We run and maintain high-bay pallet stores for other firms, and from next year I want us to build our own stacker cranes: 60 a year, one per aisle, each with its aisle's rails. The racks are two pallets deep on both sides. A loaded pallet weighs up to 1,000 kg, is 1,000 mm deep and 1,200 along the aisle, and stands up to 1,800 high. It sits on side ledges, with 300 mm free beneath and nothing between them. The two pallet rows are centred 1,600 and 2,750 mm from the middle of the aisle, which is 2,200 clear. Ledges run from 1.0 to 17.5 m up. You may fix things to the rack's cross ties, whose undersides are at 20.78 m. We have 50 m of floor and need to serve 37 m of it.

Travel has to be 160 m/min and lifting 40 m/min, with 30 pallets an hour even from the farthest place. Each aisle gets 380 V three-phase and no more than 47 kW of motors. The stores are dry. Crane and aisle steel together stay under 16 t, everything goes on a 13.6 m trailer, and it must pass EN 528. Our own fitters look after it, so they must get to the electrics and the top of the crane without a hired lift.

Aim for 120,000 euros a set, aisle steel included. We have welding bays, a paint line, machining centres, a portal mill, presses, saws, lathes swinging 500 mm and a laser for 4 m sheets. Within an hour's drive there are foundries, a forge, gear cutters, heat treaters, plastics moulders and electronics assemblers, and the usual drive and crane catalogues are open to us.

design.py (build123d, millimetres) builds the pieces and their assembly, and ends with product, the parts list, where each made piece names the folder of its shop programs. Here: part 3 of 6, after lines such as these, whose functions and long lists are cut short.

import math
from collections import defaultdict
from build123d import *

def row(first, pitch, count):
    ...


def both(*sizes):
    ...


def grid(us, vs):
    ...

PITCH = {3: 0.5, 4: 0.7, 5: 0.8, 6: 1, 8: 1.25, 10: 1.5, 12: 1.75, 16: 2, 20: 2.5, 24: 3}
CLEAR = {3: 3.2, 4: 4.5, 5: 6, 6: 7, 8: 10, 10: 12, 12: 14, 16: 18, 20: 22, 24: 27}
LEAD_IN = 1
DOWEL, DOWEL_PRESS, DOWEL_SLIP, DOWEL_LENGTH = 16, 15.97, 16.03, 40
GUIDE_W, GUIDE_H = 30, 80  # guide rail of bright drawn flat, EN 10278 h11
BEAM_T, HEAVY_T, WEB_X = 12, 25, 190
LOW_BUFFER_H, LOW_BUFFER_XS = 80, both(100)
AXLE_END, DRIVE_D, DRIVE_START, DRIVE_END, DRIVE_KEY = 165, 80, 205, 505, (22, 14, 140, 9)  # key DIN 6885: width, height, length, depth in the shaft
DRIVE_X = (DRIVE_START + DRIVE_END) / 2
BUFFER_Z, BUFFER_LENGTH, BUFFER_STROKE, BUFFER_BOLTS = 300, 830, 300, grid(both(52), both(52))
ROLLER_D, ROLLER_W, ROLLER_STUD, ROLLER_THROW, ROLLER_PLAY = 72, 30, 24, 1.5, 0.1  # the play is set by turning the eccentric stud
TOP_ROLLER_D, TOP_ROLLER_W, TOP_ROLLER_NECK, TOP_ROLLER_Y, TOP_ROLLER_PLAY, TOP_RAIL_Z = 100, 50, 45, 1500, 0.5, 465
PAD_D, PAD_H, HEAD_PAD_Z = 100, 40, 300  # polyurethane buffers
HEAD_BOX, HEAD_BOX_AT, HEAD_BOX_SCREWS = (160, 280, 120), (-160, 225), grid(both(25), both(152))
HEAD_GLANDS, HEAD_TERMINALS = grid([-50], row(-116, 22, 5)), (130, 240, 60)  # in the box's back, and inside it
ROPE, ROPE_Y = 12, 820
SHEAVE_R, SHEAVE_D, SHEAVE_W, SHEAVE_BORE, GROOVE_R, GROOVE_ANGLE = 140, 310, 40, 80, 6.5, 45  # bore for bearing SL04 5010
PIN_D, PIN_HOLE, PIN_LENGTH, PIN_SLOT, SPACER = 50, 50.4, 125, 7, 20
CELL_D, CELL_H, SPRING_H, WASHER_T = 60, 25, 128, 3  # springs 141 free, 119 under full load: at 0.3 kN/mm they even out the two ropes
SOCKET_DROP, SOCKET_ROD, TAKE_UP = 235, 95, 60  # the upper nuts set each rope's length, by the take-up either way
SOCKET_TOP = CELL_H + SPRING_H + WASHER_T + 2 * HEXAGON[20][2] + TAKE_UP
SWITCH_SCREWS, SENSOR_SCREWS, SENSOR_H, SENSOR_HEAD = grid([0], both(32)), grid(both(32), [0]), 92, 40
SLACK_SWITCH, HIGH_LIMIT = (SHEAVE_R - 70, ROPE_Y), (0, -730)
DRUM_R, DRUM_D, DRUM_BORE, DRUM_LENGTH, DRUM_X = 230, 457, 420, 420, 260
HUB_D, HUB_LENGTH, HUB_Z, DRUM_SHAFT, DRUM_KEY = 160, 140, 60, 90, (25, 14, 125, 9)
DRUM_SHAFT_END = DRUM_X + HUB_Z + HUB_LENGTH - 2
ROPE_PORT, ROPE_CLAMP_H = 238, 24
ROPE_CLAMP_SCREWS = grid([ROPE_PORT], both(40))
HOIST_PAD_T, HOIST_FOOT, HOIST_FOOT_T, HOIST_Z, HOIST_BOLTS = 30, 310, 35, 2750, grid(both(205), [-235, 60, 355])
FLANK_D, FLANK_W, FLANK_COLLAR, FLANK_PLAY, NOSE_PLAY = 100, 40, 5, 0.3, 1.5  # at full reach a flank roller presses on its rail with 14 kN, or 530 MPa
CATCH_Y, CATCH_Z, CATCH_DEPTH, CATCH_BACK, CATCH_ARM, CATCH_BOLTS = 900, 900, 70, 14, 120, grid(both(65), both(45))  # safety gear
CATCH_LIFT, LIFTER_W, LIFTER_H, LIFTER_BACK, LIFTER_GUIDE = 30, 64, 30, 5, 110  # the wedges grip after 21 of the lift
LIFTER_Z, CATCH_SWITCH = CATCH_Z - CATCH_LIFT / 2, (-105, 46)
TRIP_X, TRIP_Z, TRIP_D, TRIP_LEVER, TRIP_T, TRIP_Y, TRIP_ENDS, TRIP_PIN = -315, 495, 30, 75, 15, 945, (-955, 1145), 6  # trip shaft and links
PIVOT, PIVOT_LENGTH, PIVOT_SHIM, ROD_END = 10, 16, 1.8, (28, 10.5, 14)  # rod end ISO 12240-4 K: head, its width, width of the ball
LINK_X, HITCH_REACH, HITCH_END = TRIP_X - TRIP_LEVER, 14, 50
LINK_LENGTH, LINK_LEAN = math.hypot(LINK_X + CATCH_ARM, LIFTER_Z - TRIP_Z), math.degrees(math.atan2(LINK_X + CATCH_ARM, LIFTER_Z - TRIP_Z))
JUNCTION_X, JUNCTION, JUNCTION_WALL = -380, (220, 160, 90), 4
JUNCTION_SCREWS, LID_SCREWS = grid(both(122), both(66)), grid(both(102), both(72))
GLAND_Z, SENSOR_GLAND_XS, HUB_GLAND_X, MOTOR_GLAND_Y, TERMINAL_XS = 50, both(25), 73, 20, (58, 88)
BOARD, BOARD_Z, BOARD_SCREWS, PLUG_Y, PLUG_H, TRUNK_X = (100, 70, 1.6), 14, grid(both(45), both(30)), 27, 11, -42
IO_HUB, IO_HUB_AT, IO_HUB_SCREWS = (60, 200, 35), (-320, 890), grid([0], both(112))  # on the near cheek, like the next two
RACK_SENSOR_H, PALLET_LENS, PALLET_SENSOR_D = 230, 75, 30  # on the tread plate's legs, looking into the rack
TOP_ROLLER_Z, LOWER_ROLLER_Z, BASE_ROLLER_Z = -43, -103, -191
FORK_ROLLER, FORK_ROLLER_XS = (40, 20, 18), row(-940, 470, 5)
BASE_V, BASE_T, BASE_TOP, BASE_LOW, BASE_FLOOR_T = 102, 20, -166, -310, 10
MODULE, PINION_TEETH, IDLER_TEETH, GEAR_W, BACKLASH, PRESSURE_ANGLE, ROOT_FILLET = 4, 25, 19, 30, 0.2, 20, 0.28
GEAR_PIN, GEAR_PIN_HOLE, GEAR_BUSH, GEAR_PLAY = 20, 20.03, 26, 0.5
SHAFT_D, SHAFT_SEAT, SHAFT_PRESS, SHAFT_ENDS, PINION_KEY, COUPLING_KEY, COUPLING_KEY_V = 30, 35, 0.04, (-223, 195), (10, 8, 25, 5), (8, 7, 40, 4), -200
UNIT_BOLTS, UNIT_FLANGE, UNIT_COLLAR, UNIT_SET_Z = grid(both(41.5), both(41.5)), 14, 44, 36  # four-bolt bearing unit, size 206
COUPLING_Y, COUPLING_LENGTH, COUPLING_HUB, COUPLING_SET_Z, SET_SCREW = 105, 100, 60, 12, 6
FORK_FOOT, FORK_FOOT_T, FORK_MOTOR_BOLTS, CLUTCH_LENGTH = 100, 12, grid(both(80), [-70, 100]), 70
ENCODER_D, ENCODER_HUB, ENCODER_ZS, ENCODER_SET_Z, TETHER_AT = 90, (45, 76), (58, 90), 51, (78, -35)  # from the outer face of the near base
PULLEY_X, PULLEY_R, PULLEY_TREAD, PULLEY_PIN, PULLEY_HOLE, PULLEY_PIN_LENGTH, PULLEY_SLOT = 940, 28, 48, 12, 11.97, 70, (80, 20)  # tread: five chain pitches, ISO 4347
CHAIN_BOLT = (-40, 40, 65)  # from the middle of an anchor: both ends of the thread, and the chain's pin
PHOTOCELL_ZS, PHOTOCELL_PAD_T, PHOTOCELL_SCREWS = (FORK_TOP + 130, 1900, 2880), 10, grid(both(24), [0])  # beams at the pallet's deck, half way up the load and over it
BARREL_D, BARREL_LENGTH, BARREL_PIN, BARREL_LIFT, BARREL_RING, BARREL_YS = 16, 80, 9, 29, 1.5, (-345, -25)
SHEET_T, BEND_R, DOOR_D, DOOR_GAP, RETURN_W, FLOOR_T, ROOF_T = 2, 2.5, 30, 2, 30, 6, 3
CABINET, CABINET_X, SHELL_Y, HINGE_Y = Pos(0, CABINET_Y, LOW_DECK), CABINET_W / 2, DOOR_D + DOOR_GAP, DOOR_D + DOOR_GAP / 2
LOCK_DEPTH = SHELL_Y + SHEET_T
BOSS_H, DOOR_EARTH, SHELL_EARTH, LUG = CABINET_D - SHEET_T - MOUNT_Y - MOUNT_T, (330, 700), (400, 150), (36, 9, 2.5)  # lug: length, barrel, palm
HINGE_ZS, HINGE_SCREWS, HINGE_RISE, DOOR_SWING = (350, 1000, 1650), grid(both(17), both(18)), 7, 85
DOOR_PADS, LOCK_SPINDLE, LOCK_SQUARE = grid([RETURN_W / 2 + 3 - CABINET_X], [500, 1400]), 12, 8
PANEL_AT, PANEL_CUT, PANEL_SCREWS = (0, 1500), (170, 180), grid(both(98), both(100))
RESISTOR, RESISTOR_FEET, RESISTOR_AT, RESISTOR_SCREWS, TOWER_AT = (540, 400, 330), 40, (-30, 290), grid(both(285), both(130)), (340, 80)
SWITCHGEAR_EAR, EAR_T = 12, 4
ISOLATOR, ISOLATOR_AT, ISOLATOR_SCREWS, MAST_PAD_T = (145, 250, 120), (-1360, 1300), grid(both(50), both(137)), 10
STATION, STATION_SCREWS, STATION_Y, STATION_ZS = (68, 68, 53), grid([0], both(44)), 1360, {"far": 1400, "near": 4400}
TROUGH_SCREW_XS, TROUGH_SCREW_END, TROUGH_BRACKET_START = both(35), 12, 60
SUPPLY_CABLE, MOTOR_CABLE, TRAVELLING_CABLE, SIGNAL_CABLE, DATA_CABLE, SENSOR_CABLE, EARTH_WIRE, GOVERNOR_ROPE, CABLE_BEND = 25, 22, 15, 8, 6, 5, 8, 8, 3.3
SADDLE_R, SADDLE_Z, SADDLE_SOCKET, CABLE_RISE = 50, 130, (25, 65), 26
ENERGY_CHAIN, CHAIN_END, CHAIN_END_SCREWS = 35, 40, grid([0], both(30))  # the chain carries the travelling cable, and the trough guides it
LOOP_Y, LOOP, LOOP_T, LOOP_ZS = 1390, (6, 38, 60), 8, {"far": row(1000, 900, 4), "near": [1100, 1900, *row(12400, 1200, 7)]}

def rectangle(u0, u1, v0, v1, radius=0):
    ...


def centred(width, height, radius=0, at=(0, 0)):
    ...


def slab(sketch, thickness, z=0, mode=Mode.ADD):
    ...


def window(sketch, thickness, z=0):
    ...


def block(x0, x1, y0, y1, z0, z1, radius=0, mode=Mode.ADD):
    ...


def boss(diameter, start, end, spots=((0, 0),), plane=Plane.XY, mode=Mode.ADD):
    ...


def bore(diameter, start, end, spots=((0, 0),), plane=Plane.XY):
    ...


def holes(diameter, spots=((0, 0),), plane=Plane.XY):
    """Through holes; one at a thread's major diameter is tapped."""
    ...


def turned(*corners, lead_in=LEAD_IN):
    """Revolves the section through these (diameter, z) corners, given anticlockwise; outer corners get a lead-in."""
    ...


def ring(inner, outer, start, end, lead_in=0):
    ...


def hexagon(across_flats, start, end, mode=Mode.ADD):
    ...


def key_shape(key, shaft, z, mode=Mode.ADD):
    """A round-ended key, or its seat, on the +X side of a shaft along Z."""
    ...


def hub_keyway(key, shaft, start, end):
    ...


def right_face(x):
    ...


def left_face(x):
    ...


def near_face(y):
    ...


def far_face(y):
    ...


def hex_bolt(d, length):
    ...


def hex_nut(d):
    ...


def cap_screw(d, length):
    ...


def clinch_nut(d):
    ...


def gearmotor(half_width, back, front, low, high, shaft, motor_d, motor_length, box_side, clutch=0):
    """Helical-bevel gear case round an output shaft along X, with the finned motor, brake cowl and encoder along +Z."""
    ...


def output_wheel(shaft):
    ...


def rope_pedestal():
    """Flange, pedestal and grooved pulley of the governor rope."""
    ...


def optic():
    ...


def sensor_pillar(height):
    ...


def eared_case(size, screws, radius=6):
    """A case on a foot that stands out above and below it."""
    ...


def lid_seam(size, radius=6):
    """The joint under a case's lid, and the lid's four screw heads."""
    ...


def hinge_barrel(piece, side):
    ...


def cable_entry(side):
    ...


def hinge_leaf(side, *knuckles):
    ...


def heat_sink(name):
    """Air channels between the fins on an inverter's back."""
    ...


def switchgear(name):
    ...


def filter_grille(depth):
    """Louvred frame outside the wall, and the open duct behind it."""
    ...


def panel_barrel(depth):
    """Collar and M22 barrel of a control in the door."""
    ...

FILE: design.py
def make_travel_output_shaft():
    with BuildPart() as piece:
        boss(110, DRIVE_START - DRIVE_X, DRIVE_END - DRIVE_X)
        output_wheel(110)
        holes(DRIVE_D)
        hub_keyway(DRIVE_KEY, DRIVE_D, DRIVE_START - DRIVE_X, DRIVE_END - DRIVE_X)
    return piece.part


def make_axle_key():
    with BuildPart() as piece:
        key_shape(DRIVE_KEY, DRIVE_D, 0)
    return piece.part


def make_track_roller():
    with BuildPart() as piece:
        boss(ROLLER_STUD, -49.5, 0)
        boss(44, 0, 1)
        boss(ROLLER_D, 1, ROLLER_W, [(0, ROLLER_THROW)])
        chamfer(piece.edges().filter_by(GeomType.CIRCLE).group_by(SortBy.RADIUS)[-1], LEAD_IN)
        hexagon(14, ROLLER_W - 8, ROLLER_W, Mode.SUBTRACT)
    return piece.part


def make_flank_roller():
    with BuildPart() as piece:
        boss(ROLLER_STUD, -49.5, 0)
        boss(56, 0, FLANK_COLLAR)
        boss(FLANK_D, FLANK_COLLAR, FLANK_COLLAR + FLANK_W, [(0, ROLLER_THROW)])
        chamfer(piece.edges().filter_by(GeomType.CIRCLE).group_by(SortBy.RADIUS)[-1], LEAD_IN)
        hexagon(12, -49.5, -40, Mode.SUBTRACT)
    return piece.part


def make_hydraulic_buffer():
    with BuildPart() as piece:
        slab(centred(135, 135, 10), 15)
        holes(CLEAR[12], BUFFER_BOLTS)
        boss(95, 15, BUFFER_LENGTH - BUFFER_STROKE - 25)
        boss(60, 15, BUFFER_LENGTH - 25)
        ring(0, 110, BUFFER_LENGTH - 25, BUFFER_LENGTH, 4)
    return piece.part


def make_top_guide_roller():
    with BuildPart() as piece:
        boss(20, -22, 0)
        hexagon(36, 0, TOP_ROLLER_NECK)
        ring(0, TOP_ROLLER_D, TOP_ROLLER_NECK, TOP_ROLLER_NECK + TOP_ROLLER_W, 3)
    return piece.part


def make_buffer_pad():
    with BuildPart() as piece:
        boss(12, -14, 0)
        turned((0, 0), (PAD_D, 0), (PAD_D, PAD_H - 8), (PAD_D - 16, PAD_H), (0, PAD_H), lead_in=0)
    return piece.part


def make_hoist_buffer():
    with BuildPart() as piece:
        boss(12, -20, 0)
        turned((0, 0), (PAD_D, 0), (PAD_D, LOW_BUFFER_H - 12), (PAD_D - 24, LOW_BUFFER_H), (0, LOW_BUFFER_H), lead_in=0)
    return piece.part


def make_travel_laser():
    with BuildPart() as piece:
        optic()
        boss(44, 0, 4, [(0, 48)], near_face(-48))
    return piece.part


def make_hoist_laser():
    with BuildPart() as piece:
        optic()
        boss(44, 80, 90)
    return piece.part


def make_data_link():
    with BuildPart() as piece:
        optic()
        boss(26, 0, 4, grid(both(15), [48]), near_face(-48))
    return piece.part


# ---------------------------------------------------------------- bought parts: hoist and fall arrest
def make_hoist_gear_motor():
    with BuildPart() as piece:
        gearmotor(165, HOIST_FOOT_T - HOIST_FOOT - 5, 220, -250, 380, 110, 350, 900, -1)
        block(-235, 235, -HOIST_FOOT, HOIST_FOOT_T - HOIST_FOOT, -275, 395)
        bore(CLEAR[24], 0, -HOIST_FOOT_T, HOIST_BOLTS, near_face(-HOIST_FOOT))
    return piece.part


def make_hoist_output_shaft():
    with BuildPart() as piece:
        boss(110, -DRUM_X - HUB_Z, DRUM_X + HUB_Z)
        ring(0, DRUM_SHAFT - 0.03, -DRUM_SHAFT_END, DRUM_SHAFT_END, LEAD_IN)
        output_wheel(110)
        for side in (1, -1):
            key_shape(DRUM_KEY, DRUM_SHAFT, side * (DRUM_X + HUB_Z + HUB_LENGTH / 2))
            bore(20, side * DRUM_SHAFT_END, side * (DRUM_SHAFT_END - 45))
    return piece.part


def make_rope_clamp():
    with BuildPart() as piece:
        slab(centred(40, 110, 5), ROPE_CLAMP_H)
        holes(9, [(0, v) for _, v in ROPE_CLAMP_SCREWS])
        boss(36, ROPE_CLAMP_H, 2.5 * ROPE_CLAMP_H)
        holes(ROPE + 1)
    return piece.part


def make_sheave_bearing_inner_ring():
    with BuildPart() as piece:
        ring(PIN_D, 65.8, -SHEAVE_W / 2, SHEAVE_W / 2, 0.5)
    return piece.part


def make_sheave_bearing_outer_ring():
    with BuildPart() as piece:
        ring(66, SHEAVE_BORE, 0.5 - SHEAVE_W / 2, SHEAVE_W / 2 - 0.5, 0.5)
    return piece.part


def make_rope_socket():
    with BuildPart() as piece:
        boss(20, -SOCKET_ROD, SOCKET_TOP)
        turned((0, -SOCKET_DROP), (28, -SOCKET_DROP), (54, -SOCKET_ROD - 20), (54, -SOCKET_ROD), (0, -SOCKET_ROD), lead_in=0)
    return piece.part


def make_disc_spring_stack():
    with BuildPart() as piece:
        levels = row(0, SPRING_H / 30, 31)
        turned((20.5, 0), *[(CELL_D - 6 if k % 2 else CELL_D, z) for k, z in enumerate(levels)], (20.5, SPRING_H), lead_in=0)
    return piece.part


def make_load_cell():
    with BuildPart() as piece:
        ring(21, CELL_D, 0, CELL_H, LEAD_IN)
    return piece.part


def make_slack_rope_switch():
    with BuildPart() as piece:
        slab(centred(30, 80, 4), EAR_T)
        holes(CLEAR[5], SWITCH_SCREWS)
        slab(centred(30, 44, 3), 36)
        roller = SLACK_SWITCH[0] - SHEAVE_R + ROPE / 2 + 15
        block(roller, 0, -22, -18, 22, 34)
        boss(30, -18, 18, [(roller, 28)], Plane.XZ)
    return piece.part


def make_limit_sensor():
    with BuildPart() as piece:
        sensor_pillar(SENSOR_H)
        slab(centred(SENSOR_HEAD, SENSOR_HEAD, 3), SENSOR_HEAD, SENSOR_H - SENSOR_HEAD)
    return piece.part


def make_rope_hitch():
    with BuildPart() as piece:
        boss(12, -14, 0)
        hexagon(19, 0, 5)
        slab(centred(26, 2 * HITCH_END, 6), 2 * (HITCH_REACH - 5), 5)
    return piece.part


def make_overspeed_governor():
    with BuildPart() as piece:
        rope_pedestal()
        block(-130, -40, -30, 30, 150, 230, 4)
    return piece.part


def make_governor_return_pulley():
    with BuildPart() as piece:
        rope_pedestal()
    return piece.part


def make_safety_gear():
    with BuildPart() as piece:
        front, room = TRIP_Y - CATCH_Y + 0.1, LIFTER_H + CATCH_LIFT
        slab(centred(180, 140, 6), CATCH_DEPTH)
        slab(centred(36, 30, 2, CATCH_SWITCH), 30, front - 25)  # opened by the rising lifter
        window(centred(GUIDE_W + 6, 140), CATCH_DEPTH, CATCH_BACK)
        window(centred(LIFTER_W + 0.2, room), front - LIFTER_BACK + 0.1, LIFTER_BACK - 0.1)
        for way in (centred(180, room), centred(LIFTER_W + 0.2, LIFTER_GUIDE + CATCH_LIFT)):
            window(way, TRIP_T + 0.2, front - TRIP_T - 0.2)
        bore(12, 0, 25, CATCH_BOLTS)
    return piece.part


def make_wedge_lifter():
    with BuildPart() as piece:
        front = TRIP_Y - CATCH_Y
        slab(centred(2 * CATCH_ARM + 30, LIFTER_H, 10), TRIP_T, front - TRIP_T)
        slab(centred(LIFTER_W, LIFTER_H), front - LIFTER_BACK, LIFTER_BACK)
        slab(centred(LIFTER_W, LIFTER_GUIDE, 3), TRIP_T, front - TRIP_T)  # greased tongues keep it from tilting
        window(centred(GUIDE_W + 6, LIFTER_GUIDE), CATCH_DEPTH, CATCH_BACK)
        holes(8, grid(both(CATCH_ARM), [0]))
    return piece.part


def make_trip_link():
    with BuildPart() as piece:
        head, width, ball = ROD_END
        eyes, middle = grid([0], [0, LINK_LENGTH]), [(0, ball / 2)]
        boss(13, 0, ball, eyes)
        boss(head, (ball - width) / 2, (ball + width) / 2, eyes)
        boss(10, head / 2 - 3, LINK_LENGTH - head / 2 + 3, middle, far_face(0))
        with BuildSketch(far_face(36)):
            with Locations(*middle):
                RegularPolygon(8, 6, major_radius=False)
        extrude(amount=LINK_LENGTH - 72)
        holes(PIVOT + 0.05, eyes)
    return piece.part


def make_shoulder_screw():
    with BuildPart() as piece:
        top = PIVOT_LENGTH + 7
        turned((0, -13), (8, -13), (8, -2.8), (6.25, -2.8), (6.25, 0), (PIVOT, 0), (PIVOT, PIVOT_LENGTH), (16, PIVOT_LENGTH), (16, top), (0, top), lead_in=0)
        hexagon(5, top - 4.2, top, Mode.SUBTRACT)
    return piece.part


def make_pivot_shim():
    with BuildPart() as piece:
        ring(PIVOT + 0.1, 16, 0, PIVOT_SHIM)
    return piece.part


def make_carriage_reflector():
    with BuildPart() as piece:
        ring(CLEAR[5], 80, 0, EAR_T)
    return piece.part


# ---------------------------------------------------------------- bought parts: forks
def make_fork_gear_motor():
    with BuildPart() as piece:
        gearmotor(65, FORK_FOOT_T - FORK_FOOT - 4, 95, -90, 125, 40, 190, 400, 1, CLUTCH_LENGTH)
        block(-95, 95, -FORK_FOOT, FORK_FOOT_T - FORK_FOOT, -90, 120)
        bore(11, 0, -FORK_FOOT_T, FORK_MOTOR_BOLTS, near_face(-FORK_FOOT))
    return piece.part


def make_fork_output_shaft():
    with BuildPart() as piece:
        end = COUPLING_Y + COUPLING_LENGTH / 2 - 2
        boss(40, -COUPLING_Y, COUPLING_Y)
        ring(0, SHAFT_D, -end, end, LEAD_IN)
        output_wheel(40)
        for z in both(COUPLING_Y + 25):
            key_shape(COUPLING_KEY, SHAFT_D, z)
    return piece.part


def make_shaft_coupling():
    with BuildPart() as piece:
        ring(SHAFT_D + 0.04, COUPLING_HUB, 0, COUPLING_LENGTH, LEAD_IN)
        ring(COUPLING_HUB - 10, 90, 25, COUPLING_LENGTH - 25, LEAD_IN)
        bore(SET_SCREW, 0, COUPLING_HUB, [(0, COUPLING_SET_Z)], left_face(0))
        hub_keyway(COUPLING_KEY, SHAFT_D, 0, COUPLING_LENGTH)
    return piece.part


def make_pinion_key():
    with BuildPart() as piece:
        key_shape(PINION_KEY, SHAFT_SEAT, 0)
    return piece.part


def make_coupling_key():
    with BuildPart() as piece:
        key_shape(COUPLING_KEY, SHAFT_D, 0)
    return piece.part


def make_bearing_unit_housing():
    with BuildPart() as piece:
        slab(centred(108, 108, 12), UNIT_FLANGE)
        boss(80, UNIT_FLANGE, 31)
        holes(39.9)
        holes(12, UNIT_BOLTS)
    return piece.part


def make_bearing_unit_inner_ring():
    with BuildPart() as piece:
        ring(SHAFT_D + 0.04, 39.7, 2, UNIT_SET_Z, 0.5)
        ring(SHAFT_D + 0.04, UNIT_COLLAR, UNIT_SET_Z - 4.5, UNIT_SET_Z + 5, 0.5)
        bore(SET_SCREW, 0, UNIT_COLLAR, [(0, UNIT_SET_Z)], left_face(0))
    return piece.part


def make_fork_encoder():
    with BuildPart() as piece:
        (x, y), (low, high) = TETHER_AT, ENCODER_ZS
        ring(0, ENCODER_D, low, high, 2)
        block(20, x - 10, y - 10, y + 10, low, low + EAR_T)  # the tether
        block(x - 14, x - 10, y - 10, y + 10, 0, low)
        slab(centred(20, 20, at=TETHER_AT), EAR_T)
        holes(CLEAR[6], [TETHER_AT])
        bore(39.9, low, ENCODER_HUB[1] + 0.1)
    return piece.part


def make_fork_encoder_hub():
    with BuildPart() as piece:
        ring(SHAFT_D + 0.04, 39.7, *ENCODER_HUB, 0.5)
        ring(SHAFT_D + 0.04, UNIT_COLLAR, ENCODER_HUB[0], ENCODER_ZS[0] - 0.1, 0.5)
        bore(SET_SCREW, 0, UNIT_COLLAR, [(0, ENCODER_SET_Z)], left_face(0))
    return piece.part


def make_gear_bush():
    with BuildPart() as piece:
        ring(GEAR_PIN + 0.06, GEAR_BUSH, -GEAR_W / 2, GEAR_W / 2, 0.5)
    return piece.part


def make_fork_roller():
    with BuildPart() as piece:
        diameter, width, thread = FORK_ROLLER
        boss(thread, -18, 0)
        boss(26, 0, 1.5)
        ring(0, diameter, 1.5, width, LEAD_IN)
        hexagon(8, width - 6, width, Mode.SUBTRACT)
    return piece.part


def make_chain_pulley():
    with BuildPart() as piece:
        turned((PULLEY_PIN, -9.8), (22, -9.8), (22, -8.5), (60, -8.5), (60, -6.5), (PULLEY_TREAD, -6.5), (PULLEY_TREAD, 6.5), (60, 6.5), (60, 8.5), (22, 8.5), (22, 9.8), (PULLEY_PIN, 9.8), lead_in=0)
    return piece.part


def make_pulley_pin():
    with BuildPart() as piece:
        ring(0, PULLEY_PIN, 0, PULLEY_PIN_LENGTH, 1.2)
        bore(6, PULLEY_PIN_LENGTH, PULLEY_PIN_LENGTH - 12)
    return piece.part


def make_chain_bolt():
    with BuildPart() as piece:
        boss(8, *CHAIN_BOLT[:2])
        block(-6, 6, -6, 6, *CHAIN_BOLT[1:])
    return piece.part


def make_centre_switch():
    with BuildPart() as piece:
        sensor_pillar(TOP_ROLLER_Z + 18 - BASE_TOP)
    return piece.part

# ---------------------------------------------------------------- bought parts: electrics
def make_photocell():
    with BuildPart() as piece:
        slab(centred(62, 26, 3), EAR_T)
        holes(CLEAR[5], PHOTOCELL_SCREWS)
        slab(centred(24, 30, 3), 56)
        boss(16, 0, 3, [(0, 42)], near_face(-15))
    return piece.part


def make_pallet_sensor():
    with BuildPart() as piece:
        slab(centred(62, 26, 3), EAR_T)
        holes(CLEAR[5], PHOTOCELL_SCREWS)
        slab(rectangle(-12, 12, -15, PALLET_LENS + 15, 3), PALLET_SENSOR_D)
        boss(16, PALLET_SENSOR_D, PALLET_SENSOR_D + 2, [(0, PALLET_LENS)])
    return piece.part


def make_sensor_hub():
    with BuildPart() as piece:
        eared_case(IO_HUB, IO_HUB_SCREWS, 4)
    return piece.part


def make_head_junction_box():
    with BuildPart() as piece:
        width, height, depth = HEAD_BOX
        top, trunk = far_face(height / 2), [(0, HEAD_TERMINALS[2] - 15)]
        eared_case(HEAD_BOX, HEAD_BOX_SCREWS)
        lid_seam(HEAD_BOX)
        boss(SENSOR_CABLE + 11, 0, -18, HEAD_GLANDS)
        boss(SIGNAL_CABLE + 11, 0, 18, trunk, top)
        window(centred(width - 2 * JUNCTION_WALL, height - 2 * JUNCTION_WALL, 3), depth - 2 * JUNCTION_WALL, JUNCTION_WALL)
        bore(SENSOR_CABLE + 1, JUNCTION_WALL, -18, HEAD_GLANDS)
        bore(SIGNAL_CABLE + 1, -JUNCTION_WALL, 18, trunk, top)
    return piece.part


def make_head_terminals():
    with BuildPart() as piece:
        slab(centred(*HEAD_TERMINALS[:2], 2), HEAD_TERMINALS[2] - JUNCTION_WALL, JUNCTION_WALL)
    return piece.part


def make_isolator():
    with BuildPart() as piece:
        depth = ISOLATOR[2]
        eared_case(ISOLATOR, ISOLATOR_SCREWS)
        lid_seam(ISOLATOR)
        boss(66, depth, depth + 12)
        block(-9, 9, -33, 33, depth + 12, depth + 36, 5)
        holes(8, [(20, depth + 24)], Plane.YZ)  # for the padlock
    return piece.part


def make_stop_station():
    with BuildPart() as piece:
        depth = STATION[2]
        eared_case(STATION, STATION_SCREWS)
        lid_seam(STATION)
        boss(28, depth, depth + 20)
        ring(0, 40, depth + 20, depth + 39, 4)
    return piece.part


def make_junction_box():
    with BuildPart() as piece:
        length, width, height = JUNCTION
        slab(centred(length + 44, width, 6), EAR_T)
        slab(centred(length, width, 6), height)
        window(centred(length - 2 * JUNCTION_WALL, width - 2 * JUNCTION_WALL, 3), height, JUNCTION_WALL)
        boss(14, 0, height, LID_SCREWS)
        boss(7, 0, BOARD_Z, BOARD_SCREWS)
        bore(5, height, height - 14, LID_SCREWS)
        bore(3, BOARD_Z, JUNCTION_WALL, BOARD_SCREWS)
        holes(CLEAR[6], JUNCTION_SCREWS)
        for face, glands in ((left_face(-length / 2), [(0, TRAVELLING_CABLE + 1)]), (right_face(length / 2), [(MOTOR_GLAND_Y, 13), (-MOTOR_GLAND_Y, SIGNAL_CABLE + 1)]),
                             (near_face(-width / 2), [*grid(SENSOR_GLAND_XS, [SENSOR_CABLE + 1]), (HUB_GLAND_X, SIGNAL_CABLE + 1)]),
                             (far_face(width / 2), grid(SENSOR_GLAND_XS, [SENSOR_CABLE + 1]))):
            for u, hole in glands:
                boss(hole + 10, 0, 18, [(u, GLAND_Z)], face)
                bore(hole, -JUNCTION_WALL, 18, [(u, GLAND_Z)], face)
    return piece.part


def make_junction_terminals():
    with BuildPart() as piece:
        block(*TERMINAL_XS, -40, 40, JUNCTION_WALL, GLAND_Z + 12, 2)
    return piece.part


def make_junction_box_lid():
    with BuildPart() as piece:
        slab(centred(*JUNCTION[:2], 6), EAR_T)
        holes(CLEAR[5], LID_SCREWS)
    return piece.part


def make_inverter_22_kw():
    with BuildPart() as piece:
        switchgear("Inverter 22 kW")
        heat_sink("Inverter 22 kW")
    return piece.part


def make_inverter_3_kw():
    with BuildPart() as piece:
        switchgear("Inverter 3 kW")
        heat_sink("Inverter 3 kW")
    return piece.part


def make_controller():
    with BuildPart() as piece:
        switchgear("Controller")
    return piece.part


def make_safety_relay():
    with BuildPart() as piece:
        switchgear("Safety relay")
    return piece.part


def make_safety_controller():
    with BuildPart() as piece:
        switchgear("Safety controller")
    return piece.part


def make_circuit_protector():
    with BuildPart() as piece:
        switchgear("Circuit protector")
    return piece.part


def make_power_supply():
    with BuildPart() as piece:
        switchgear("Power supply")
    return piece.part


def make_main_breaker():
    with BuildPart() as piece:
        switchgear("Main breaker")
    return piece.part


def make_drive_breaker():
    with BuildPart() as piece:
        switchgear("Drive breaker")
    return piece.part


def make_branch_breaker():
    with BuildPart() as piece:
        switchgear("Branch breaker")
    return piece.part


def make_line_contactor():
    with BuildPart() as piece:
        switchgear("Line contactor")
    return piece.part


def make_brake_contactor():
    with BuildPart() as piece:
        switchgear("Brake contactor")
    return piece.part


def make_terminal_row():
    with BuildPart() as piece:
        switchgear("Terminal row")
    return piece.part


def make_right_cable_entry():
    with BuildPart() as piece:
        cable_entry(1)
    return piece.part


def make_left_cable_entry():
    with BuildPart() as piece:
        cable_entry(-1)
    return piece.part


def make_earth_lug():
    with BuildPart() as piece:
        length, barrel, palm = LUG
        slab(rectangle(-6.5, 6.5, -18, 10, 3), palm)
        holes(8.4)
        boss(barrel, 16, length, [(0, barrel / 2 + 0.5)], Plane.XZ)
    return piece.part


def make_filter_fan():
    with BuildPart() as piece:
        filter_grille(70)
        boss(60, -70, -20)
        slab(centred(PANEL_CUT[0] - 4, 12), 6, -70)
    return piece.part


def make_outlet_filter():
    with BuildPart() as piece:
        filter_grille(20)
    return piece.part


def make_loop_grommet():
    with BuildPart() as piece:
        start, reach, width = LOOP
        slab(rectangle(start, reach, -width / 2, width / 2, 6), LOOP_T)
        for z in (-2, LOOP_T):
            slab(rectangle(start - 2, reach + 2, -width / 2 - 2, width / 2 + 2, 8), 2, z)
        window(rectangle(start + 2, reach - 2, 2 - width / 2, width / 2 - 2, 4), LOOP_T + 4, -2)
    return piece.part


def make_cable_saddle():
    with BuildPart() as piece:
        rim = CABLE_RISE + 12
        slab(rectangle(-SADDLE_R - CHAIN_END / 2, 48, 1, SADDLE_Z, 4), EAR_T)
        holes(CLEAR[6], grid(TROUGH_SCREW_XS, [TROUGH_SCREW_END]))
        boss(2 * SADDLE_R - TRAVELLING_CABLE - 1, 0, rim, [(0, SADDLE_Z)])
        boss(2 * SADDLE_R + TRAVELLING_CABLE, rim, rim + EAR_T, [(0, SADDLE_Z)])
        block(-SADDLE_R - CHAIN_END / 2, CHAIN_END / 2 - SADDLE_R, *SADDLE_SOCKET, 0, CABLE_RISE + CHAIN_END / 2)  # the chain's fixed end
        bore(TRAVELLING_CABLE + 1, *SADDLE_SOCKET, [(SADDLE_R, CABLE_RISE)], far_face(0))
    return piece.part


def make_chain_end_bracket():
    with BuildPart() as piece:
        eared_case(3 * [CHAIN_END], CHAIN_END_SCREWS, 3)
        holes(TRAVELLING_CABLE + 1)
    return piece.part


def make_cable_grip():
    with BuildPart() as piece:
        boss(25, -BEAM_T, 26)
        hexagon(30, 0, 5)
        hexagon(30, 12, 22)
        holes(TRAVELLING_CABLE + 1)
    return piece.part


def make_braking_resistor():
    with BuildPart() as piece:
        width, depth, height = RESISTOR
        tier = (height - RESISTOR_FEET) / 2
        slab(centred(width + 56, depth, 4), EAR_T)  # shields the roof
        holes(CLEAR[6], RESISTOR_SCREWS)
        slab(centred(width, depth, 4), height)
        window(centred(width - 60, depth), RESISTOR_FEET - EAR_T, EAR_T)
        window(centred(width, depth) - centred(width - 16, depth - 16), 12, RESISTOR_FEET + tier - 6)
        boss(39, -20, RESISTOR_FEET)  # gland for the leads
        for y, low in grid(both(depth / 2), (RESISTOR_FEET, RESISTOR_FEET + tier)):
            for z in row(low + 25, 30, 4):
                window(centred(width - 60, 16, at=(0, y)), 6, z)
    return piece.part


def make_signal_tower():
    with BuildPart() as piece:
        panel_barrel(20)
        boss(24, 10, 80)
        for z in row(80, 62, 4):
            ring(0, 60, z, z + 62, 2)
    return piece.part


def make_operator_panel():
    with BuildPart() as piece:
        slab(centred(220, 230, 8), 16)
        slab(centred(PANEL_CUT[0] - 2, PANEL_CUT[1] - 2, 4), 45, -45)
        window(centred(165, 130, 2, (0, 25)), 2, 14)
        boss(16, 16, 18, grid(row(-64, 32, 5), [-75]))
        bore(5, 0, 12, PANEL_SCREWS)
    return piece.part


def make_emergency_stop_button():
    with BuildPart() as piece:
        panel_barrel(47)
        boss(20, 10, 20)
        ring(0, 40, 20, 39, 4)
    return piece.part


def make_reset_button():
    with BuildPart() as piece:
        panel_barrel(47)
        ring(0, 23, 9, 13, LEAD_IN)
    return piece.part


def make_key_switch():
    with BuildPart() as piece:
        panel_barrel(47)
        block(-1.5, 1.5, -11, 11, 10, 34)
    return piece.part


def make_door_lock():
    with BuildPart() as piece:
        panel_barrel(LOCK_DEPTH - 0.2)
        holes(LOCK_SPINDLE + 0.1)
    return piece.part


def make_door_handle():
    with BuildPart() as piece:
        boss(LOCK_SPINDLE, -LOCK_DEPTH, 30)
        boss(18, 10.1, 30)
        block(-11, 11, -115, 12, 30, 42, 6)
        slab(centred(LOCK_SQUARE, LOCK_SQUARE), 3, -LOCK_DEPTH - 3)
        bore(6, -LOCK_DEPTH - 3, 12 - LOCK_DEPTH)
    return piece.part


def make_lock_tongue():
    with BuildPart() as piece:
        slab(rectangle(-55, 11, -10, 10, 4), EAR_T)
        window(centred(LOCK_SQUARE + 0.1, LOCK_SQUARE + 0.1), EAR_T)
    return piece.part


def make_door_pad():
    with BuildPart() as piece:
        slab(centred(20, 60), SHELL_Y - SHEET_T)
    return piece.part


def make_control_nut():
    with BuildPart() as piece:
        hexagon(27, 0, 6)
        holes(22)
    return piece.part


def make_frame_hinge_leaf():
    with BuildPart() as piece:
        hinge_leaf(1, (-28, -14.2), (14.2, 28))
        boss(5, -28, 28, [(0, HINGE_RISE)], Plane.XZ)
        with Locations(Pos(0, 0, HINGE_RISE) * Rot(0, DOOR_SWING, 0)):
            with Locations(*[(-6, v, 0) for v in both(21.1)]):
                Box(12, 13.8, 2 * (HINGE_RISE - EAR_T))  # stops the door short of the side frame
    return piece.part


def make_door_hinge_leaf():
    with BuildPart() as piece:
        hinge_leaf(-1, (-14, 14))
        holes(5.1, [(0, HINGE_RISE)], Plane.XZ)
    return piece.part


def make_hatch_hinge_pin_half():
    with BuildPart() as piece:
        hinge_barrel(piece, -1)
        boss(BARREL_PIN, -BARREL_RING, BARREL_LIFT, [(0, BARREL_D / 2)], far_face(0))
        chamfer(piece.edges().filter_by(GeomType.CIRCLE).sort_by(Axis.Y)[-1], LEAD_IN)
    return piece.part


def make_hatch_hinge_socket_half():
    with BuildPart() as piece:
        hinge_barrel(piece, 1)
        bore(BARREL_PIN + 0.2, 0, BARREL_LIFT + 1, [(0, BARREL_D / 2)], far_face(0))
    return piece.part


def make_hatch_hinge_ring():
    with BuildPart() as piece:
        boss(BARREL_D, 0.02 - BARREL_RING / 2, BARREL_RING / 2 - 0.02, [(0, BARREL_D / 2)], far_face(0))
        holes(BARREL_PIN + 0.2, [(0, BARREL_D / 2)], far_face(0))
    return piece.part


# ---------------------------------------------------------------- bought parts: fasteners; those without a lock nut go in with medium thread locker
def make_bolt_m10x25():
    with BuildPart() as piece:
        hex_bolt(10, 25)
    return piece.part


def make_bolt_m12x25():
    with BuildPart() as piece:
        hex_bolt(12, 25)
    return piece.part


def make_bolt_m12x30():
    with BuildPart() as piece:
        hex_bolt(12, 30)
    return piece.part


def make_bolt_m12x40():
    with BuildPart() as piece:
        hex_bolt(12, 40)
    return piece.part


def make_bolt_m12x90():
    with BuildPart() as piece:
        hex_bolt(12, 90)
    return piece.part


def make_bolt_m16x55():
    with BuildPart() as piece:
        hex_bolt(16, 55)
    return piece.part


def make_bolt_m20x50():
    with BuildPart() as piece:
        hex_bolt(20, 50)
    return piece.part


def make_bolt_m20x80():
    with BuildPart() as piece:
        hex_bolt(20, 80)
    return piece.part


def make_bolt_m24x60():
    with BuildPart() as piece:
        hex_bolt(24, 60)
    return piece.part


def make_bolt_m24x130():
    with BuildPart() as piece:
        hex_bolt(24, 130)
    return piece.part


def make_screw_m3x8():
    with BuildPart() as piece:
        cap_screw(3, 8)
    return piece.part


def make_screw_m5x12():
    with BuildPart() as piece:
        cap_screw(5, 12)
    return piece.part


def make_screw_m6x12():
    with BuildPart() as piece:
        cap_screw(6, 12)
    return piece.part


def make_screw_m8x12():
    with BuildPart() as piece:
        cap_screw(8, 12)
    return piece.part


def make_screw_m8x16():
    with BuildPart() as piece:
        cap_screw(8, 16)
    return piece.part


def make_screw_m8x25():
    with BuildPart() as piece:
        cap_screw(8, 25)
    return piece.part


def make_screw_m8x35():
    with BuildPart() as piece:
        cap_screw(8, 35)
    return piece.part


def make_screw_m10x25():
    with BuildPart() as piece:
        cap_screw(10, 25)
    return piece.part


def make_screw_m10x30():
    with BuildPart() as piece:
        cap_screw(10, 30)
    return piece.part


def make_button_screw_m5x10():
    with BuildPart() as piece:
        turned((0, -10), (5, -10), (5, 0), (9.5, 0), (9.5, 0.4), (8.6, 1.1), (6.6, 2.1), (3.8, 2.75), (0, 2.75), lead_in=0)
        hexagon(3, 0.7, 2.75, Mode.SUBTRACT)
    return piece.part


def make_countersunk_screw_m8x25():
    with BuildPart() as piece:
        turned((0, -25), (8, -25), (8, -4.96), (17.92, 0), (0, 0), lead_in=0)
        hexagon(5, -3.5, 0, Mode.SUBTRACT)
    return piece.part


def make_set_screw_m6x6():
    with BuildPart() as piece:
        ring(0, SET_SCREW, -SET_SCREW, 0, 0.6)
        hexagon(3, -2, 0, Mode.SUBTRACT)
    return piece.part


def make_clinch_nut_m5():
    with BuildPart() as piece:
        clinch_nut(5)
    return piece.part


def make_clinch_nut_m6():
    with BuildPart() as piece:
        clinch_nut(6)
    return piece.part


def make_nut_m8():
    with BuildPart() as piece:
        hex_nut(8)
    return piece.part


def make_lock_nut_m8():
    with BuildPart() as piece:
        boss(12, 0, 9.2)
        hex_nut(8)
    return piece.part


def make_nut_m20():
    with BuildPart() as piece:
        hex_nut(20)
    return piece.part


def make_nut_m24x1_5():
    with BuildPart() as piece:
        hex_nut(24)
    return piece.part


def make_washer_m20():
    with BuildPart() as piece:
        ring(21, 37, 0, WASHER_T)
    return piece.part


def make_spring_pin_6x50():
    with BuildPart() as piece:
        ring(3.6, TRIP_PIN, -25, 25, 0.5)
    return piece.part


def make_dowel_16x40():
    with BuildPart() as piece:
        ring(0, DOWEL, 0, DOWEL_LENGTH, 1.6)
    return piece.part


# ---------------------------------------------------------------- parts list
S235, S355, C45, CRMO, DC01, DX51 = "mild steel S235", "structural steel S355", "steel C45", "alloy steel 42CrMo4", "steel DC01", "galvanised steel DX51D"
GREY, LIGHT, RED, BLUE, DARK = "#aab7c2 paint", "#d3d8dc paint", "#d81e3c paint", "#4f7f9c paint", "dark grey paint"
STEEL, ZINC, BLACK = "steel", "zinc steel", "black plastic"
TRAVEL_UNIT = "helical-bevel gear motor, three-phase induction, 380 V 22 kW 1460 rpm, ratio 14:1, output 1910 N m, hollow shaft 80, with encoder and brake 150 N m"
HOIST_UNIT = "helical-bevel gear motor, three-phase induction, 380 V 22 kW 1460 rpm, ratio 26.3:1, output 3450 N m, double shaft 90, with absolute encoder and brake 200 N m"
FORK_UNIT = "helical-bevel gear motor, three-phase induction, 380 V 3 kW 1430 rpm, ratio 15:1, output 285 N m, double shaft 30, with encoder, brake 28 N m and slip clutch for 400 N m at the output"
WHEEL_BEARING = "spherical roller bearing 22222 E, 110 x 200 x 53"
SHEAVE_BEARING = "sealed double-row cylindrical roller bearing SL04 5010 PP, 50 x 80 x 40"
BEARING_UNIT = "four-bolt flanged ball bearing unit, size 206, bore 30, with locking collar"
DOOR_HINGE, DOOR_LOCK = "screw-on cabinet hinge 54 x 56 with a stop at 85 degrees", "quarter-turn cabinet lock with key-locking L-handle, barrel M22"
JUNCTION_BOX = "die-cast junction box 220 x 160 x 94 with clear lid, terminals and cable glands"
TERMINAL_BOX = "junction box 160 x 280 x 120 IP65 with terminals and cable glands"
SAFETY_GEAR = "wedge safety gear for a 30 mm rail, 30 kN, spring reset, with switch"
FORK_ENCODER = "multi-turn absolute encoder 24 V, fieldbus, hollow shaft 30, with tether"
HATCH_HINGE = "weld-on bullet hinge 16 x 80, 70 kg a pair"


def made(folder, material, finish):
    return {"folder": folder, "material": material, "finish": finish}


def bought(name, finish, grams, material="steel", **more):
    return {"bought": name, "finish": finish, "grams": grams, "material": material, **more}


def stud(d, start, end, pitch=None):
    return [{"male": True, "d": d, "pitch": pitch or PITCH[d], "from": [0, 0, start], "to": [0, 0, end]}]


def set_screw_hole(z, outside):
    return [{"male": False, "d": SET_SCREW, "pitch": PITCH[SET_SCREW], "from": [-outside / 2, 0, z], "to": [-SHAFT_D / 2, 0, z]}]


def tapped(d, spots, start, end, pitch=None):
    return [{"male": False, "d": d, "pitch": pitch or PITCH[d], "from": [x, y, start], "to": [x, y, end]} for x, y in spots]


PIECES = {
    "Sole plate": made("sole_plate", S235, GREY),
    "End stop foot": made("end_stop_foot", S355, GREY),
    "End stop plate": made("end_stop_plate", S355, GREY),
    "End stop gusset": made("end_stop_gusset", S355, GREY),
    "Limit vane": made("limit_vane", S235, GREY),
    "Final vane": made("final_vane", S235, GREY),
    "Vane foot": made("vane_foot", S235, GREY),
    "Top rail": made("top_rail", S235, GREY),
    "Head stop web": made("head_stop_web", S355, GREY),
    "Head stop plate": made("head_stop_plate", S355, GREY),
    "Beam bottom plate": made("beam_bottom_plate", S355, GREY),
    "Beam web": made("beam_web", S355, GREY),
    "Beam rib": made("beam_rib", S355, GREY),
    "Beam top plate": made("beam_top_plate", S355, GREY),
    "Beam end plate": made("beam_end_plate", S355, GREY),
    "Collector arm": made("collector_arm", S355, GREY),
    "Tray arm": made("tray_arm", S235, GREY),
    "Wheel box back": made("wheel_box_back", S355, GREY),
    "Wheel box side": made("wheel_box_side", S355, GREY),
    "Wheel box front": made("wheel_box_front", S355, GREY),
    "Wheel box lid": made("wheel_box_lid", S355, GREY),
    "Roller shelf": made("roller_shelf", S355, GREY),
    "Claw plate": made("claw_plate", S355, GREY),
    "Claw gusset": made("claw_gusset", S355, GREY),
    "Rail claw": made("rail_claw", S355, GREY),
    "Rail sweeper": made("rail_sweeper", S235, DARK),
    "Wheel": made("wheel", CRMO, STEEL),
    "Idler axle": made("idler_axle", CRMO, STEEL),
    "Drive axle": made("drive_axle", CRMO, STEEL),
    "Bearing housing": made("bearing_housing", S355, GREY),
    "Closed bearing cover": made("closed_bearing_cover", S355, BLUE),
    "Open bearing cover": made("open_bearing_cover", S355, BLUE),
    "Torque sleeve": made("torque_sleeve", C45, ZINC),
    "End washer": made("end_washer", S355, ZINC),
    "Mast face plate": made("mast_face_plate", S355, GREY),
    "Mast back plate": made("mast_back_plate", S355, GREY),
    "Mast side plate": made("mast_side_plate", S355, GREY),
    "Mast diaphragm": made("mast_diaphragm", S355, GREY),
    "Foot flange": made("foot_flange", S355, GREY),
    "Head flange": made("head_flange", S355, GREY),
    "Mast shim": made("mast_shim", DX51, ZINC),
    "Mast guide rail": made("mast_guide_rail", S355, STEEL),
    "Hoist vane": made("hoist_vane", S235, GREY),
    "Isolator pad": made("isolator_pad", S235, GREY),
    "Station pad": made("station_pad", S235, GREY),
    "Hoist pad": made("hoist_pad", S355, GREY),
    "High stop backing": made("high_stop_backing", S355, GREY),
    "High stop bracket": made("high_stop_bracket", S355, GREY),
    "High stop gusset": made("high_stop_gusset", S355, GREY),
    "Ladder bracket": made("ladder_bracket", S235, GREY),
    "Trough bracket": made("trough_bracket", S235, GREY),
    "Cable loop": made("cable_loop", S235, GREY),
    "Deck tie": made("deck_tie", S235, GREY),
    "Tie cleat": made("tie_cleat", S235, RED),
    "Top beam right web": made("top_beam_right_web", S355, GREY),
    "Top beam left web": made("top_beam_left_web", S355, GREY),
    "Top beam floor": made("top_beam_floor", S355, GREY),
    "Top beam roof": made("top_beam_roof", S355, GREY),
    "Top beam end": made("top_beam_end", S355, GREY),
    "Sheave bearer": made("sheave_bearer", S355, GREY),
    "Top roller pad": made("top_roller_pad", S355, GREY),
    "Rope guard": made("rope_guard", S235, GREY),
    "Sheave": made("sheave", C45, STEEL),
    "Sheave pin": made("sheave_pin", CRMO, STEEL),
    "Sheave spacer": made("sheave_spacer", S355, STEEL),
    "Keeper plate": made("keeper_plate", S235, ZINC),
    "Right drum barrel": made("right_drum_barrel", S355, STEEL),
    "Left drum barrel": made("left_drum_barrel", S355, STEEL),
    "Drum flange": made("drum_flange", S355, GREY),
    "Drum disc": made("drum_disc", S355, GREY),
    "Drum hub": made("drum_hub", S355, GREY),
    "Carriage sill": made("carriage_sill", S355, RED),
    "Carriage cross tube": made("carriage_cross_tube", S355, RED),
    "Carriage brace": made("carriage_brace", S355, RED),
    "Fork pad": made("fork_pad", S355, RED),
    "Motor bearer": made("motor_bearer", S355, RED),
    "Cheek front": made("cheek_front", S355, RED),
    "Cheek side": made("cheek_side", S355, RED),
    "Cheek rib": made("cheek_rib", S355, RED),
    "Cheek web": made("cheek_web", S355, RED),
    "Cheek cap": made("cheek_cap", S355, RED),
    "Sheave bridge": made("sheave_bridge", S355, RED),
    "Roller bar": made("roller_bar", S355, RED),
    "Roller lug": made("roller_lug", S355, RED),
    "Safety gear bar": made("safety_gear_bar", S355, RED),
    "Sensor pad": made("sensor_pad", S235, RED),
    "Trip shaft": made("trip_shaft", S235, RED),
    "Trip lever": made("trip_lever", S235, RED),
    "Governor lever": made("governor_lever", S235, RED),
    "Tread plate": made("tread_plate", "aluminium 5052-H32", "aluminium"),
    "Gauge post": made("gauge_post", S235, LIGHT),
    "Gauge bar": made("gauge_bar", S235, LIGHT),
    "Photocell pad": made("photocell_pad", S235, LIGHT),
    "Gauge tie": made("gauge_tie", S235, LIGHT),
    "Gauge low tab": made("gauge_low_tab", S235, LIGHT),
    "Gauge high tab": made("gauge_high_tab", S235, LIGHT),
    "Cable arm": made("cable_arm", S235, LIGHT),
    "Fork base floor": made("fork_base_floor", S355, DARK),
    "Fork base side": made("fork_base_side", S355, DARK),
    "Fork base rib": made("fork_base_rib", S355, DARK),
    "Fork post": made("fork_post", S355, DARK),
    "Chain anchor": made("chain_anchor", S355, DARK),
    "Lower track bar": made("lower_track_bar", CRMO, STEEL),
    "Middle track bar": made("middle_track_bar", CRMO, STEEL),
    "Lower slide web": made("lower_slide_web", S355, DARK),
    "Middle slide web": made("middle_slide_web", S355, DARK),
    "Top slide bar": made("top_slide_bar", S355, DARK),
    "Top slide plate": made("top_slide_plate", S355, LIGHT),
    "Rack": made("rack", CRMO, STEEL),
    "Drive pinion": made("drive_pinion", CRMO, STEEL),
    "Outer pinion": made("outer_pinion", CRMO, STEEL),
    "Idler gear": made("idler_gear", CRMO, STEEL),
    "Pinion shaft": made("pinion_shaft", CRMO, STEEL),
    "Gear pin": made("gear_pin", "hardened shaft steel", STEEL),
    "Gear pin cover": made("gear_pin_cover", S235, ZINC),
    "Gear spacer": made("gear_spacer", S235, ZINC),
    "Lower deck plate": made("lower_deck_plate", S235, RED),
    "Upper deck plate": made("upper_deck_plate", S235, RED),
    "Deck hatch": made("deck_hatch", S235, RED),
    "Deck side joist": made("deck_side_joist", S235, RED),
    "Deck cross joist": made("deck_cross_joist", S235, RED),
    "Deck bearer": made("deck_bearer", S235, RED),
    "Frame strip": made("frame_strip", S355, LIGHT),
    "Frame post": made("frame_post", S235, LIGHT),
    "Panel post": made("panel_post", S235, LIGHT),
    "Frame rung": made("frame_rung", S235, LIGHT),
    "Frame bar": made("frame_bar", S235, LIGHT),
    "Frame panel": made("frame_panel", DC01, GREY),
    "Railing post": made("railing_post", S235, LIGHT),
    "Railing sill": made("railing_sill", S235, LIGHT),
    "Side handrail": made("side_handrail", S235, LIGHT),
    "Front handrail": made("front_handrail", S235, LIGHT),
    "Rear rail": made("rear_rail", S235, LIGHT),
    "Knee rail": made("knee_rail", S235, LIGHT),
    "Toe board": made("toe_board", S235, LIGHT),
    "Rear toe board": made("rear_toe_board", S235, LIGHT),
    "Ladder stile": made("ladder_stile", S235, LIGHT),
    "Ladder rung": made("ladder_rung", S235, LIGHT),
    "Cage hoop": made("cage_hoop", S235, LIGHT),
    "Cage strap": made("cage_strap", S235, LIGHT),
    "Cable trough": made("cable_trough", DX51, ZINC),
    "Cabinet floor": made("cabinet_floor", S235, LIGHT),
    "Cabinet shell": made("cabinet_shell", DC01, LIGHT),
    "Cabinet plinth": made("cabinet_plinth", DC01, LIGHT),
    "Cabinet roof": made("cabinet_roof", DC01, LIGHT),
    "Cabinet door": made("cabinet_door", DC01, RED),
    "Mounting boss": made("mounting_boss", S235, LIGHT),
    "Mounting plate": made("mounting_plate", DX51, ZINC),
    "Distribution board": made("distribution_board", "FR4", "green plastic"),
    "Cheek floor": made("cheek_floor", S355, RED),
    "Floor rail": bought("light rail 30 kg/m, 108 high, head 60, 12 m", STEEL, 361000),
    "Rail clip": bought("bolted rail clip for M12", ZINC, 450),
    "Conductor rail": bought("finger-safe conductor rail IP2X, side entry, 4 poles, 380 V 140 A, 4 m, on floor stands", "#5c6b62 plastic", 14000, material="PVC"),
    "Current collector": bought("sprung current collector, 4 poles, 380 V 120 A", BLACK, 2400, material="PA6", threads=tapped(8, grid([0], both(55)), 0, -20)),
    "Aisle reflector": bought("laser reflector and optical data link on a floor stand", LIGHT, 4500),
    "Wheel bearing inner ring": bought(WHEEL_BEARING, STEEL, 3300),
    "Wheel bearing outer ring": bought(WHEEL_BEARING, STEEL, 3700),
    "Inner shaft seal": bought("radial shaft seal DIN 3760 A 120 x 150 x 12 NBR", "black rubber", 90, material="rubber NBR"),
    "Outer shaft seal": bought("radial shaft seal DIN 3760 A 100 x 130 x 12 NBR", "black rubber", 75, material="rubber NBR"),
    "Grease nipple": bought("grease nipple DIN 71412 C M10 x 1, 90 degrees", ZINC, 12, threads=stud(10, 0, -6, 1)),
    "Travel gear motor": bought(TRAVEL_UNIT, BLUE, 333000, material="cast iron"),
    "Travel output shaft": bought(TRAVEL_UNIT, STEEL, 16000),
    "Axle key": bought("parallel key DIN 6885 A 22 x 14 x 140", STEEL, 330),
    "Track roller": bought("sealed track roller 72 x 30 on an eccentric stud M24 x 1.5, throw 1.5", STEEL, 1020, threads=stud(24, -25, -49.5, 1.5)),
    "Flank roller": bought("sealed track roller 100 x 40 on an eccentric stud M24 x 1.5, throw 1.5, hexagon socket in the stud's end", STEEL, 2550, threads=stud(24, -25, -49.5, 1.5)),
    "Hydraulic buffer": bought("hydraulic crane buffer, 300 stroke, 25 kJ, rear flange", RED, 23000),
    "Top guide roller": bought("polyurethane guide roller 100 x 50, sealed bearings, stud M20", DARK, 1500, threads=stud(20, 0, -22)),
    "Buffer pad": bought("cellular polyurethane buffer 100 x 40, stud M12", "#b0202e rubber", 350, material="rubber", threads=stud(12, 0, -14)),
    "Hoist buffer": bought("rubber crane buffer 100 x 80, 400 J at 40 of travel, stud M12", "black rubber", 950, material="rubber NR", threads=stud(12, 0, -20)),
    "Travel laser": bought("laser distance sensor 24 V, 100 m, SSI", BLUE, 800, material="aluminium"),
    "Hoist laser": bought("laser distance sensor 24 V, 30 m, SSI", BLUE, 800, material="aluminium"),
    "Data link": bought("optical data transceiver 24 V, 120 m", RED, 700, material="aluminium"),
    "Hoist gear motor": bought(HOIST_UNIT, BLUE, 410000, material="cast iron"),
    "Hoist output shaft": bought(HOIST_UNIT, STEEL, 65000, threads=[*tapped(20, [(0, 0)], DRUM_SHAFT_END, DRUM_SHAFT_END - 45), *tapped(20, [(0, 0)], -DRUM_SHAFT_END, 45 - DRUM_SHAFT_END)]),
    "Rope clamp": bought("wedge rope clamp for 12 mm wire rope", ZINC, 600),
    "Sheave bearing inner ring": bought(SHEAVE_BEARING, STEEL, 380),
    "Sheave bearing outer ring": bought(SHEAVE_BEARING, STEEL, 380),
    "Rope socket": bought("wedge socket EN 13411-7 for 12 mm rope, rod M20", ZINC, 1900, threads=stud(20, SOCKET_TOP, -SOCKET_ROD)),
    "Disc spring stack": bought("stack of 30 disc springs DIN 2093, 60 x 20.5 x 3, free height 141", "blackened steel", 1760),
    "Load cell": bought("ring load cell 20 kN, 21 x 60 x 25, 24 V, two channels 4 to 20 mA", STEEL, 450),
    "Slack rope switch": bought("limit switch 24 V with a sprung, settable roller lever, 2 NC", "yellow plastic", 260, material="zinc"),
    "Limit sensor": bought("inductive safety sensor 24 V, head 40 x 40, range 15, on a settable pillar", "yellow plastic", 280, material="PBT-GF30"),
    "Rope hitch": bought("hitch with two wedge clamps for an 8 mm governor rope, swivel stud M12", ZINC, 450, threads=stud(12, 0, -14)),
    "Overspeed governor": bought("overspeed governor, 250 pulley, trips at 0.93 m/s, pulls 500 N, with switch", "yellow paint", 16000),
    "Governor return pulley": bought("sprung return pulley 250 for governor rope", DARK, 11000),
    "Safety gear": bought(SAFETY_GEAR, "yellow paint", 7200, threads=tapped(12, CATCH_BOLTS, 0, 25)),
    "Wedge lifter": bought(SAFETY_GEAR, ZINC, 1300, threads=tapped(8, grid(both(CATCH_ARM), [0]), TRIP_Y - CATCH_Y, TRIP_Y - CATCH_Y - TRIP_T)),
    "Trip link": bought("adjustable link M10 with a right-hand and a left-hand rod end ISO 12240-4 K and lock nuts", ZINC, 540),
    "Shoulder screw": bought("shoulder screw 10 x 16, M8, ISO 7379, 12.9", "blackened steel", 24, threads=stud(8, -2.8, -13)),
    "Pivot shim": bought("shim ring DIN 988 10 x 16 x 1.8", STEEL, 2),
    "Carriage reflector": bought("round reflector 80, centre hole", "white plastic", 30, material="acrylic"),
    "Fork gear motor": bought(FORK_UNIT, BLUE, 48000, material="cast iron"),
    "Fork output shaft": bought(FORK_UNIT, STEEL, 4000),
    "Shaft coupling": bought("torsionally stiff gear coupling 500 N m, keyed bores 30", "blackened steel", 2900, threads=set_screw_hole(COUPLING_SET_Z, COUPLING_HUB)),
    "Pinion key": bought("parallel key DIN 6885 A 10 x 8 x 25", STEEL, 15),
    "Coupling key": bought("parallel key DIN 6885 A 8 x 7 x 40", STEEL, 17),
    "Bearing unit housing": bought(BEARING_UNIT, "green paint", 960, material="cast iron"),
    "Bearing unit inner ring": bought(BEARING_UNIT, STEEL, 170, threads=set_screw_hole(UNIT_SET_Z, UNIT_COLLAR)),
    "Fork encoder": bought(FORK_ENCODER, BLACK, 550, material="aluminium"),
    "Fork encoder hub": bought(FORK_ENCODER, STEEL, 150, threads=set_screw_hole(ENCODER_SET_Z, UNIT_COLLAR)),
    "Gear bush": bought("sintered bronze bush 20 x 26 x 30", "bronze", 45, material="sintered bronze"),
    "Fork roller": bought("sealed track roller 40 x 20 with axial ball, stud M18 x 1.5, thread lock", STEEL, 220, threads=stud(18, 0, -18, 1.5)),
    "Chain pulley": bought("leaf chain roller 60 x 17, tread 48, with sealed needle bearing, bore 12", STEEL, 220),
    "Pulley pin": bought("hardened pull dowel ISO 8735 12 x 70, tapped M6", STEEL, 58),
    "Chain bolt": bought("anchor bolt M8 with its pin, for leaf chain of 9.525 pitch, lacing 4 x 4, 20 kN", ZINC, 55, threads=stud(8, *CHAIN_BOLT[:2])),
    "Centre switch": bought("inductive proximity switch 24 V, side face, range 8, on a pillar", "yellow plastic", 220, material="PBT-GF30"),
    "Photocell": bought("through-beam photocell 24 V", BLUE, 60, material="ABS"),
    "Pallet sensor": bought("laser distance sensor 24 V, 4 m, two switching points", BLUE, 120, material="ABS"),
    "Sensor hub": bought("fieldbus module 24 V IP67 with 8 safe inputs and a bus port, M12 sockets", "yellow plastic", 450, material="PBT-GF30"),
    "Head junction box": bought(TERMINAL_BOX, "dark grey plastic", 1000, material="PC V0"),
    "Head terminals": bought(TERMINAL_BOX, "grey plastic", 600, material="PA6 V0"),
    "Isolator": bought("enclosed switch-disconnector 380 V 100 A, 3 poles, IP65, padlockable handle, with glands", "light grey plastic", 1900, material="PC V0"),
    "Stop station": bought("emergency stop station 68 x 68, 40 mm head, 2 NC, 24 V, with fixing lugs", "yellow plastic", 160, material="PC"),
    "Junction box": bought(JUNCTION_BOX, LIGHT, 1500, material="aluminium", threads=tapped(3, BOARD_SCREWS, BOARD_Z, JUNCTION_WALL) + tapped(5, LID_SCREWS, JUNCTION[2], JUNCTION[2] - 14)),
    "Junction terminals": bought(JUNCTION_BOX, "grey plastic", 190, material="PA6 V0"),
    "Junction box lid": bought(JUNCTION_BOX, "clear", 170, material="PC"),
    "Inverter 22 kW": bought("vector inverter 380 V 22 kW 45 A, fan-cooled heat sink, brake chopper, safe torque off", "dark grey plastic", 17000, material="PC-ABS V0"),
    "Inverter 3 kW": bought("vector inverter 380 V 3 kW 7.7 A, fan-cooled heat sink, brake chopper, safe torque off", "dark grey plastic", 3000, material="PC-ABS V0"),
    "Controller": bought("programmable controller 24 V with SSI, fieldbus and 32 I/O", "dark grey plastic", 1500, material="PC-ABS V0"),
    "Safety relay": bought("two-channel safety relay 24 V", "yellow plastic", 350, material="PC-ABS V0"),
    "Safety controller": bought("programmable safety controller 24 V with speed monitor, analogue inputs and safe fieldbus", "yellow plastic", 700, material="PC-ABS V0"),
    "Circuit protector": bought("electronic circuit breaker 24 V, 8 channels set to 2 or 3 A", "grey plastic", 250, material="PC-ABS V0"),
    "Power supply": bought("power supply 380 V to 24 V 20 A", "aluminium", 1400, material="aluminium"),
    "Main breaker": bought("isolating circuit breaker 380 V 100 A, 3 poles", BLACK, 1900, material="PA6-GF30 V0"),
    "Drive breaker": bought("circuit breaker 380 V 63 A, 3 poles", "grey plastic", 1100, material="PA6-GF30 V0"),
    "Branch breaker": bought("circuit breaker 380 V 16 A, 3 poles", "grey plastic", 350, material="PA6-GF30 V0"),
    "Line contactor": bought("contactor 380 V 95 A, coil 24 V", "grey plastic", 1600, material="PA6-GF30 V0"),
    "Brake contactor": bought("brake contactor with rectifier 380 V 9 A, coil 24 V", "grey plastic", 350, material="PA6-GF30 V0"),
    "Terminal row": bought("row of terminal blocks with earth bar, 380 V 125 A", "grey plastic", 1200, material="PA6 V0"),
    "Right cable entry": bought("cable entry frame with 9 strain-relief grommets, 6 to 22", BLACK, 250, material="PA6"),
    "Left cable entry": bought("cable entry frame with 10 strain-relief grommets, 6 to 25", BLACK, 250, material="PA6"),
    "Earth lug": bought("tubular cable lug DIN 46235, 16 mm2, M8", "nickel", 12, material="copper"),
    "Filter fan": bought("filter fan 24 V 40 W, 250 m3/h", "light grey plastic", 900, material="PC-ABS V0", threads=tapped(5, PANEL_SCREWS, 0, 12)),
    "Outlet filter": bought("louvred outlet filter 220 x 230", "light grey plastic", 480, material="PC-ABS V0", threads=tapped(5, PANEL_SCREWS, 0, 12)),
    "Loop grommet": bought("rubber edge grommet 32 x 60 for 8 mm plate", "black rubber", 7, material="rubber EPDM"),
    "Cable saddle": bought("cable saddle with the fixed end of an energy chain 35 x 35", BLACK, 420, material="PA6"),
    "Chain end bracket": bought("end bracket of an energy chain 35 x 35", BLACK, 70, material="PA6"),
    "Cable grip": bought("strain-relief cable gland M25 x 1.5", "nickel", 70, material="brass", threads=stud(25, 0, -BEAM_T, 1.5)),
    "Braking resistor": bought("steel-grid braking resistor 15 ohm 7 kW, 18 ohm 2 kW and 100 ohm 0.3 kW, with thermal cut-out, in a louvred case", "#cfd0c0 paint", 30000),
    "Signal tower": bought("LED signal tower 24 V, 60 mm, stem M22", "#35d08a plastic", 450, material="PC", threads=stud(22, 0, -14, 1.5)),
    "Operator panel": bought("operator touch panel 24 V, 8 inch", "light grey plastic", 1300, material="PC-ABS", threads=tapped(5, PANEL_SCREWS, 0, 12)),
    "Emergency stop button": bought("emergency stop button 22 mm, 40 mm head, twist release, 2 NC, one piece", "red plastic", 55, material="PA6", threads=stud(22, 0, -14, 1.5)),
    "Reset button": bought("push button 22 mm, flush head, 1 NO, 24 V, one piece", "yellow plastic", 35, material="PA6", threads=stud(22, 0, -14, 1.5)),
    "Key switch": bought("key selector switch 22 mm, 3 positions, 24 V", "chrome", 70, material="zinc", threads=stud(22, 0, -14, 1.5)),
    "Door lock": bought(DOOR_LOCK, "chrome", 70, material="zinc", threads=stud(22, 0, -14, 1.5)),
    "Door handle": bought(DOOR_LOCK, "chrome", 150, material="zinc", threads=tapped(6, [(0, 0)], -LOCK_DEPTH - 3, 12 - LOCK_DEPTH)),
    "Lock tongue": bought("tongue 55 for a quarter-turn lock", ZINC, 35),
    "Door pad": bought("self-adhesive EPDM foam pad 20 x 60, 40 thick when free", "black rubber", 6, material="foam"),
    "Control nut": bought("panel nut M22 x 1.5", ZINC, 10, threads=tapped(22, [(0, 0)], 0, 6, 1.5)),
    "Frame hinge leaf": bought(DOOR_HINGE, BLACK, 55),
    "Door hinge leaf": bought(DOOR_HINGE, BLACK, 40),
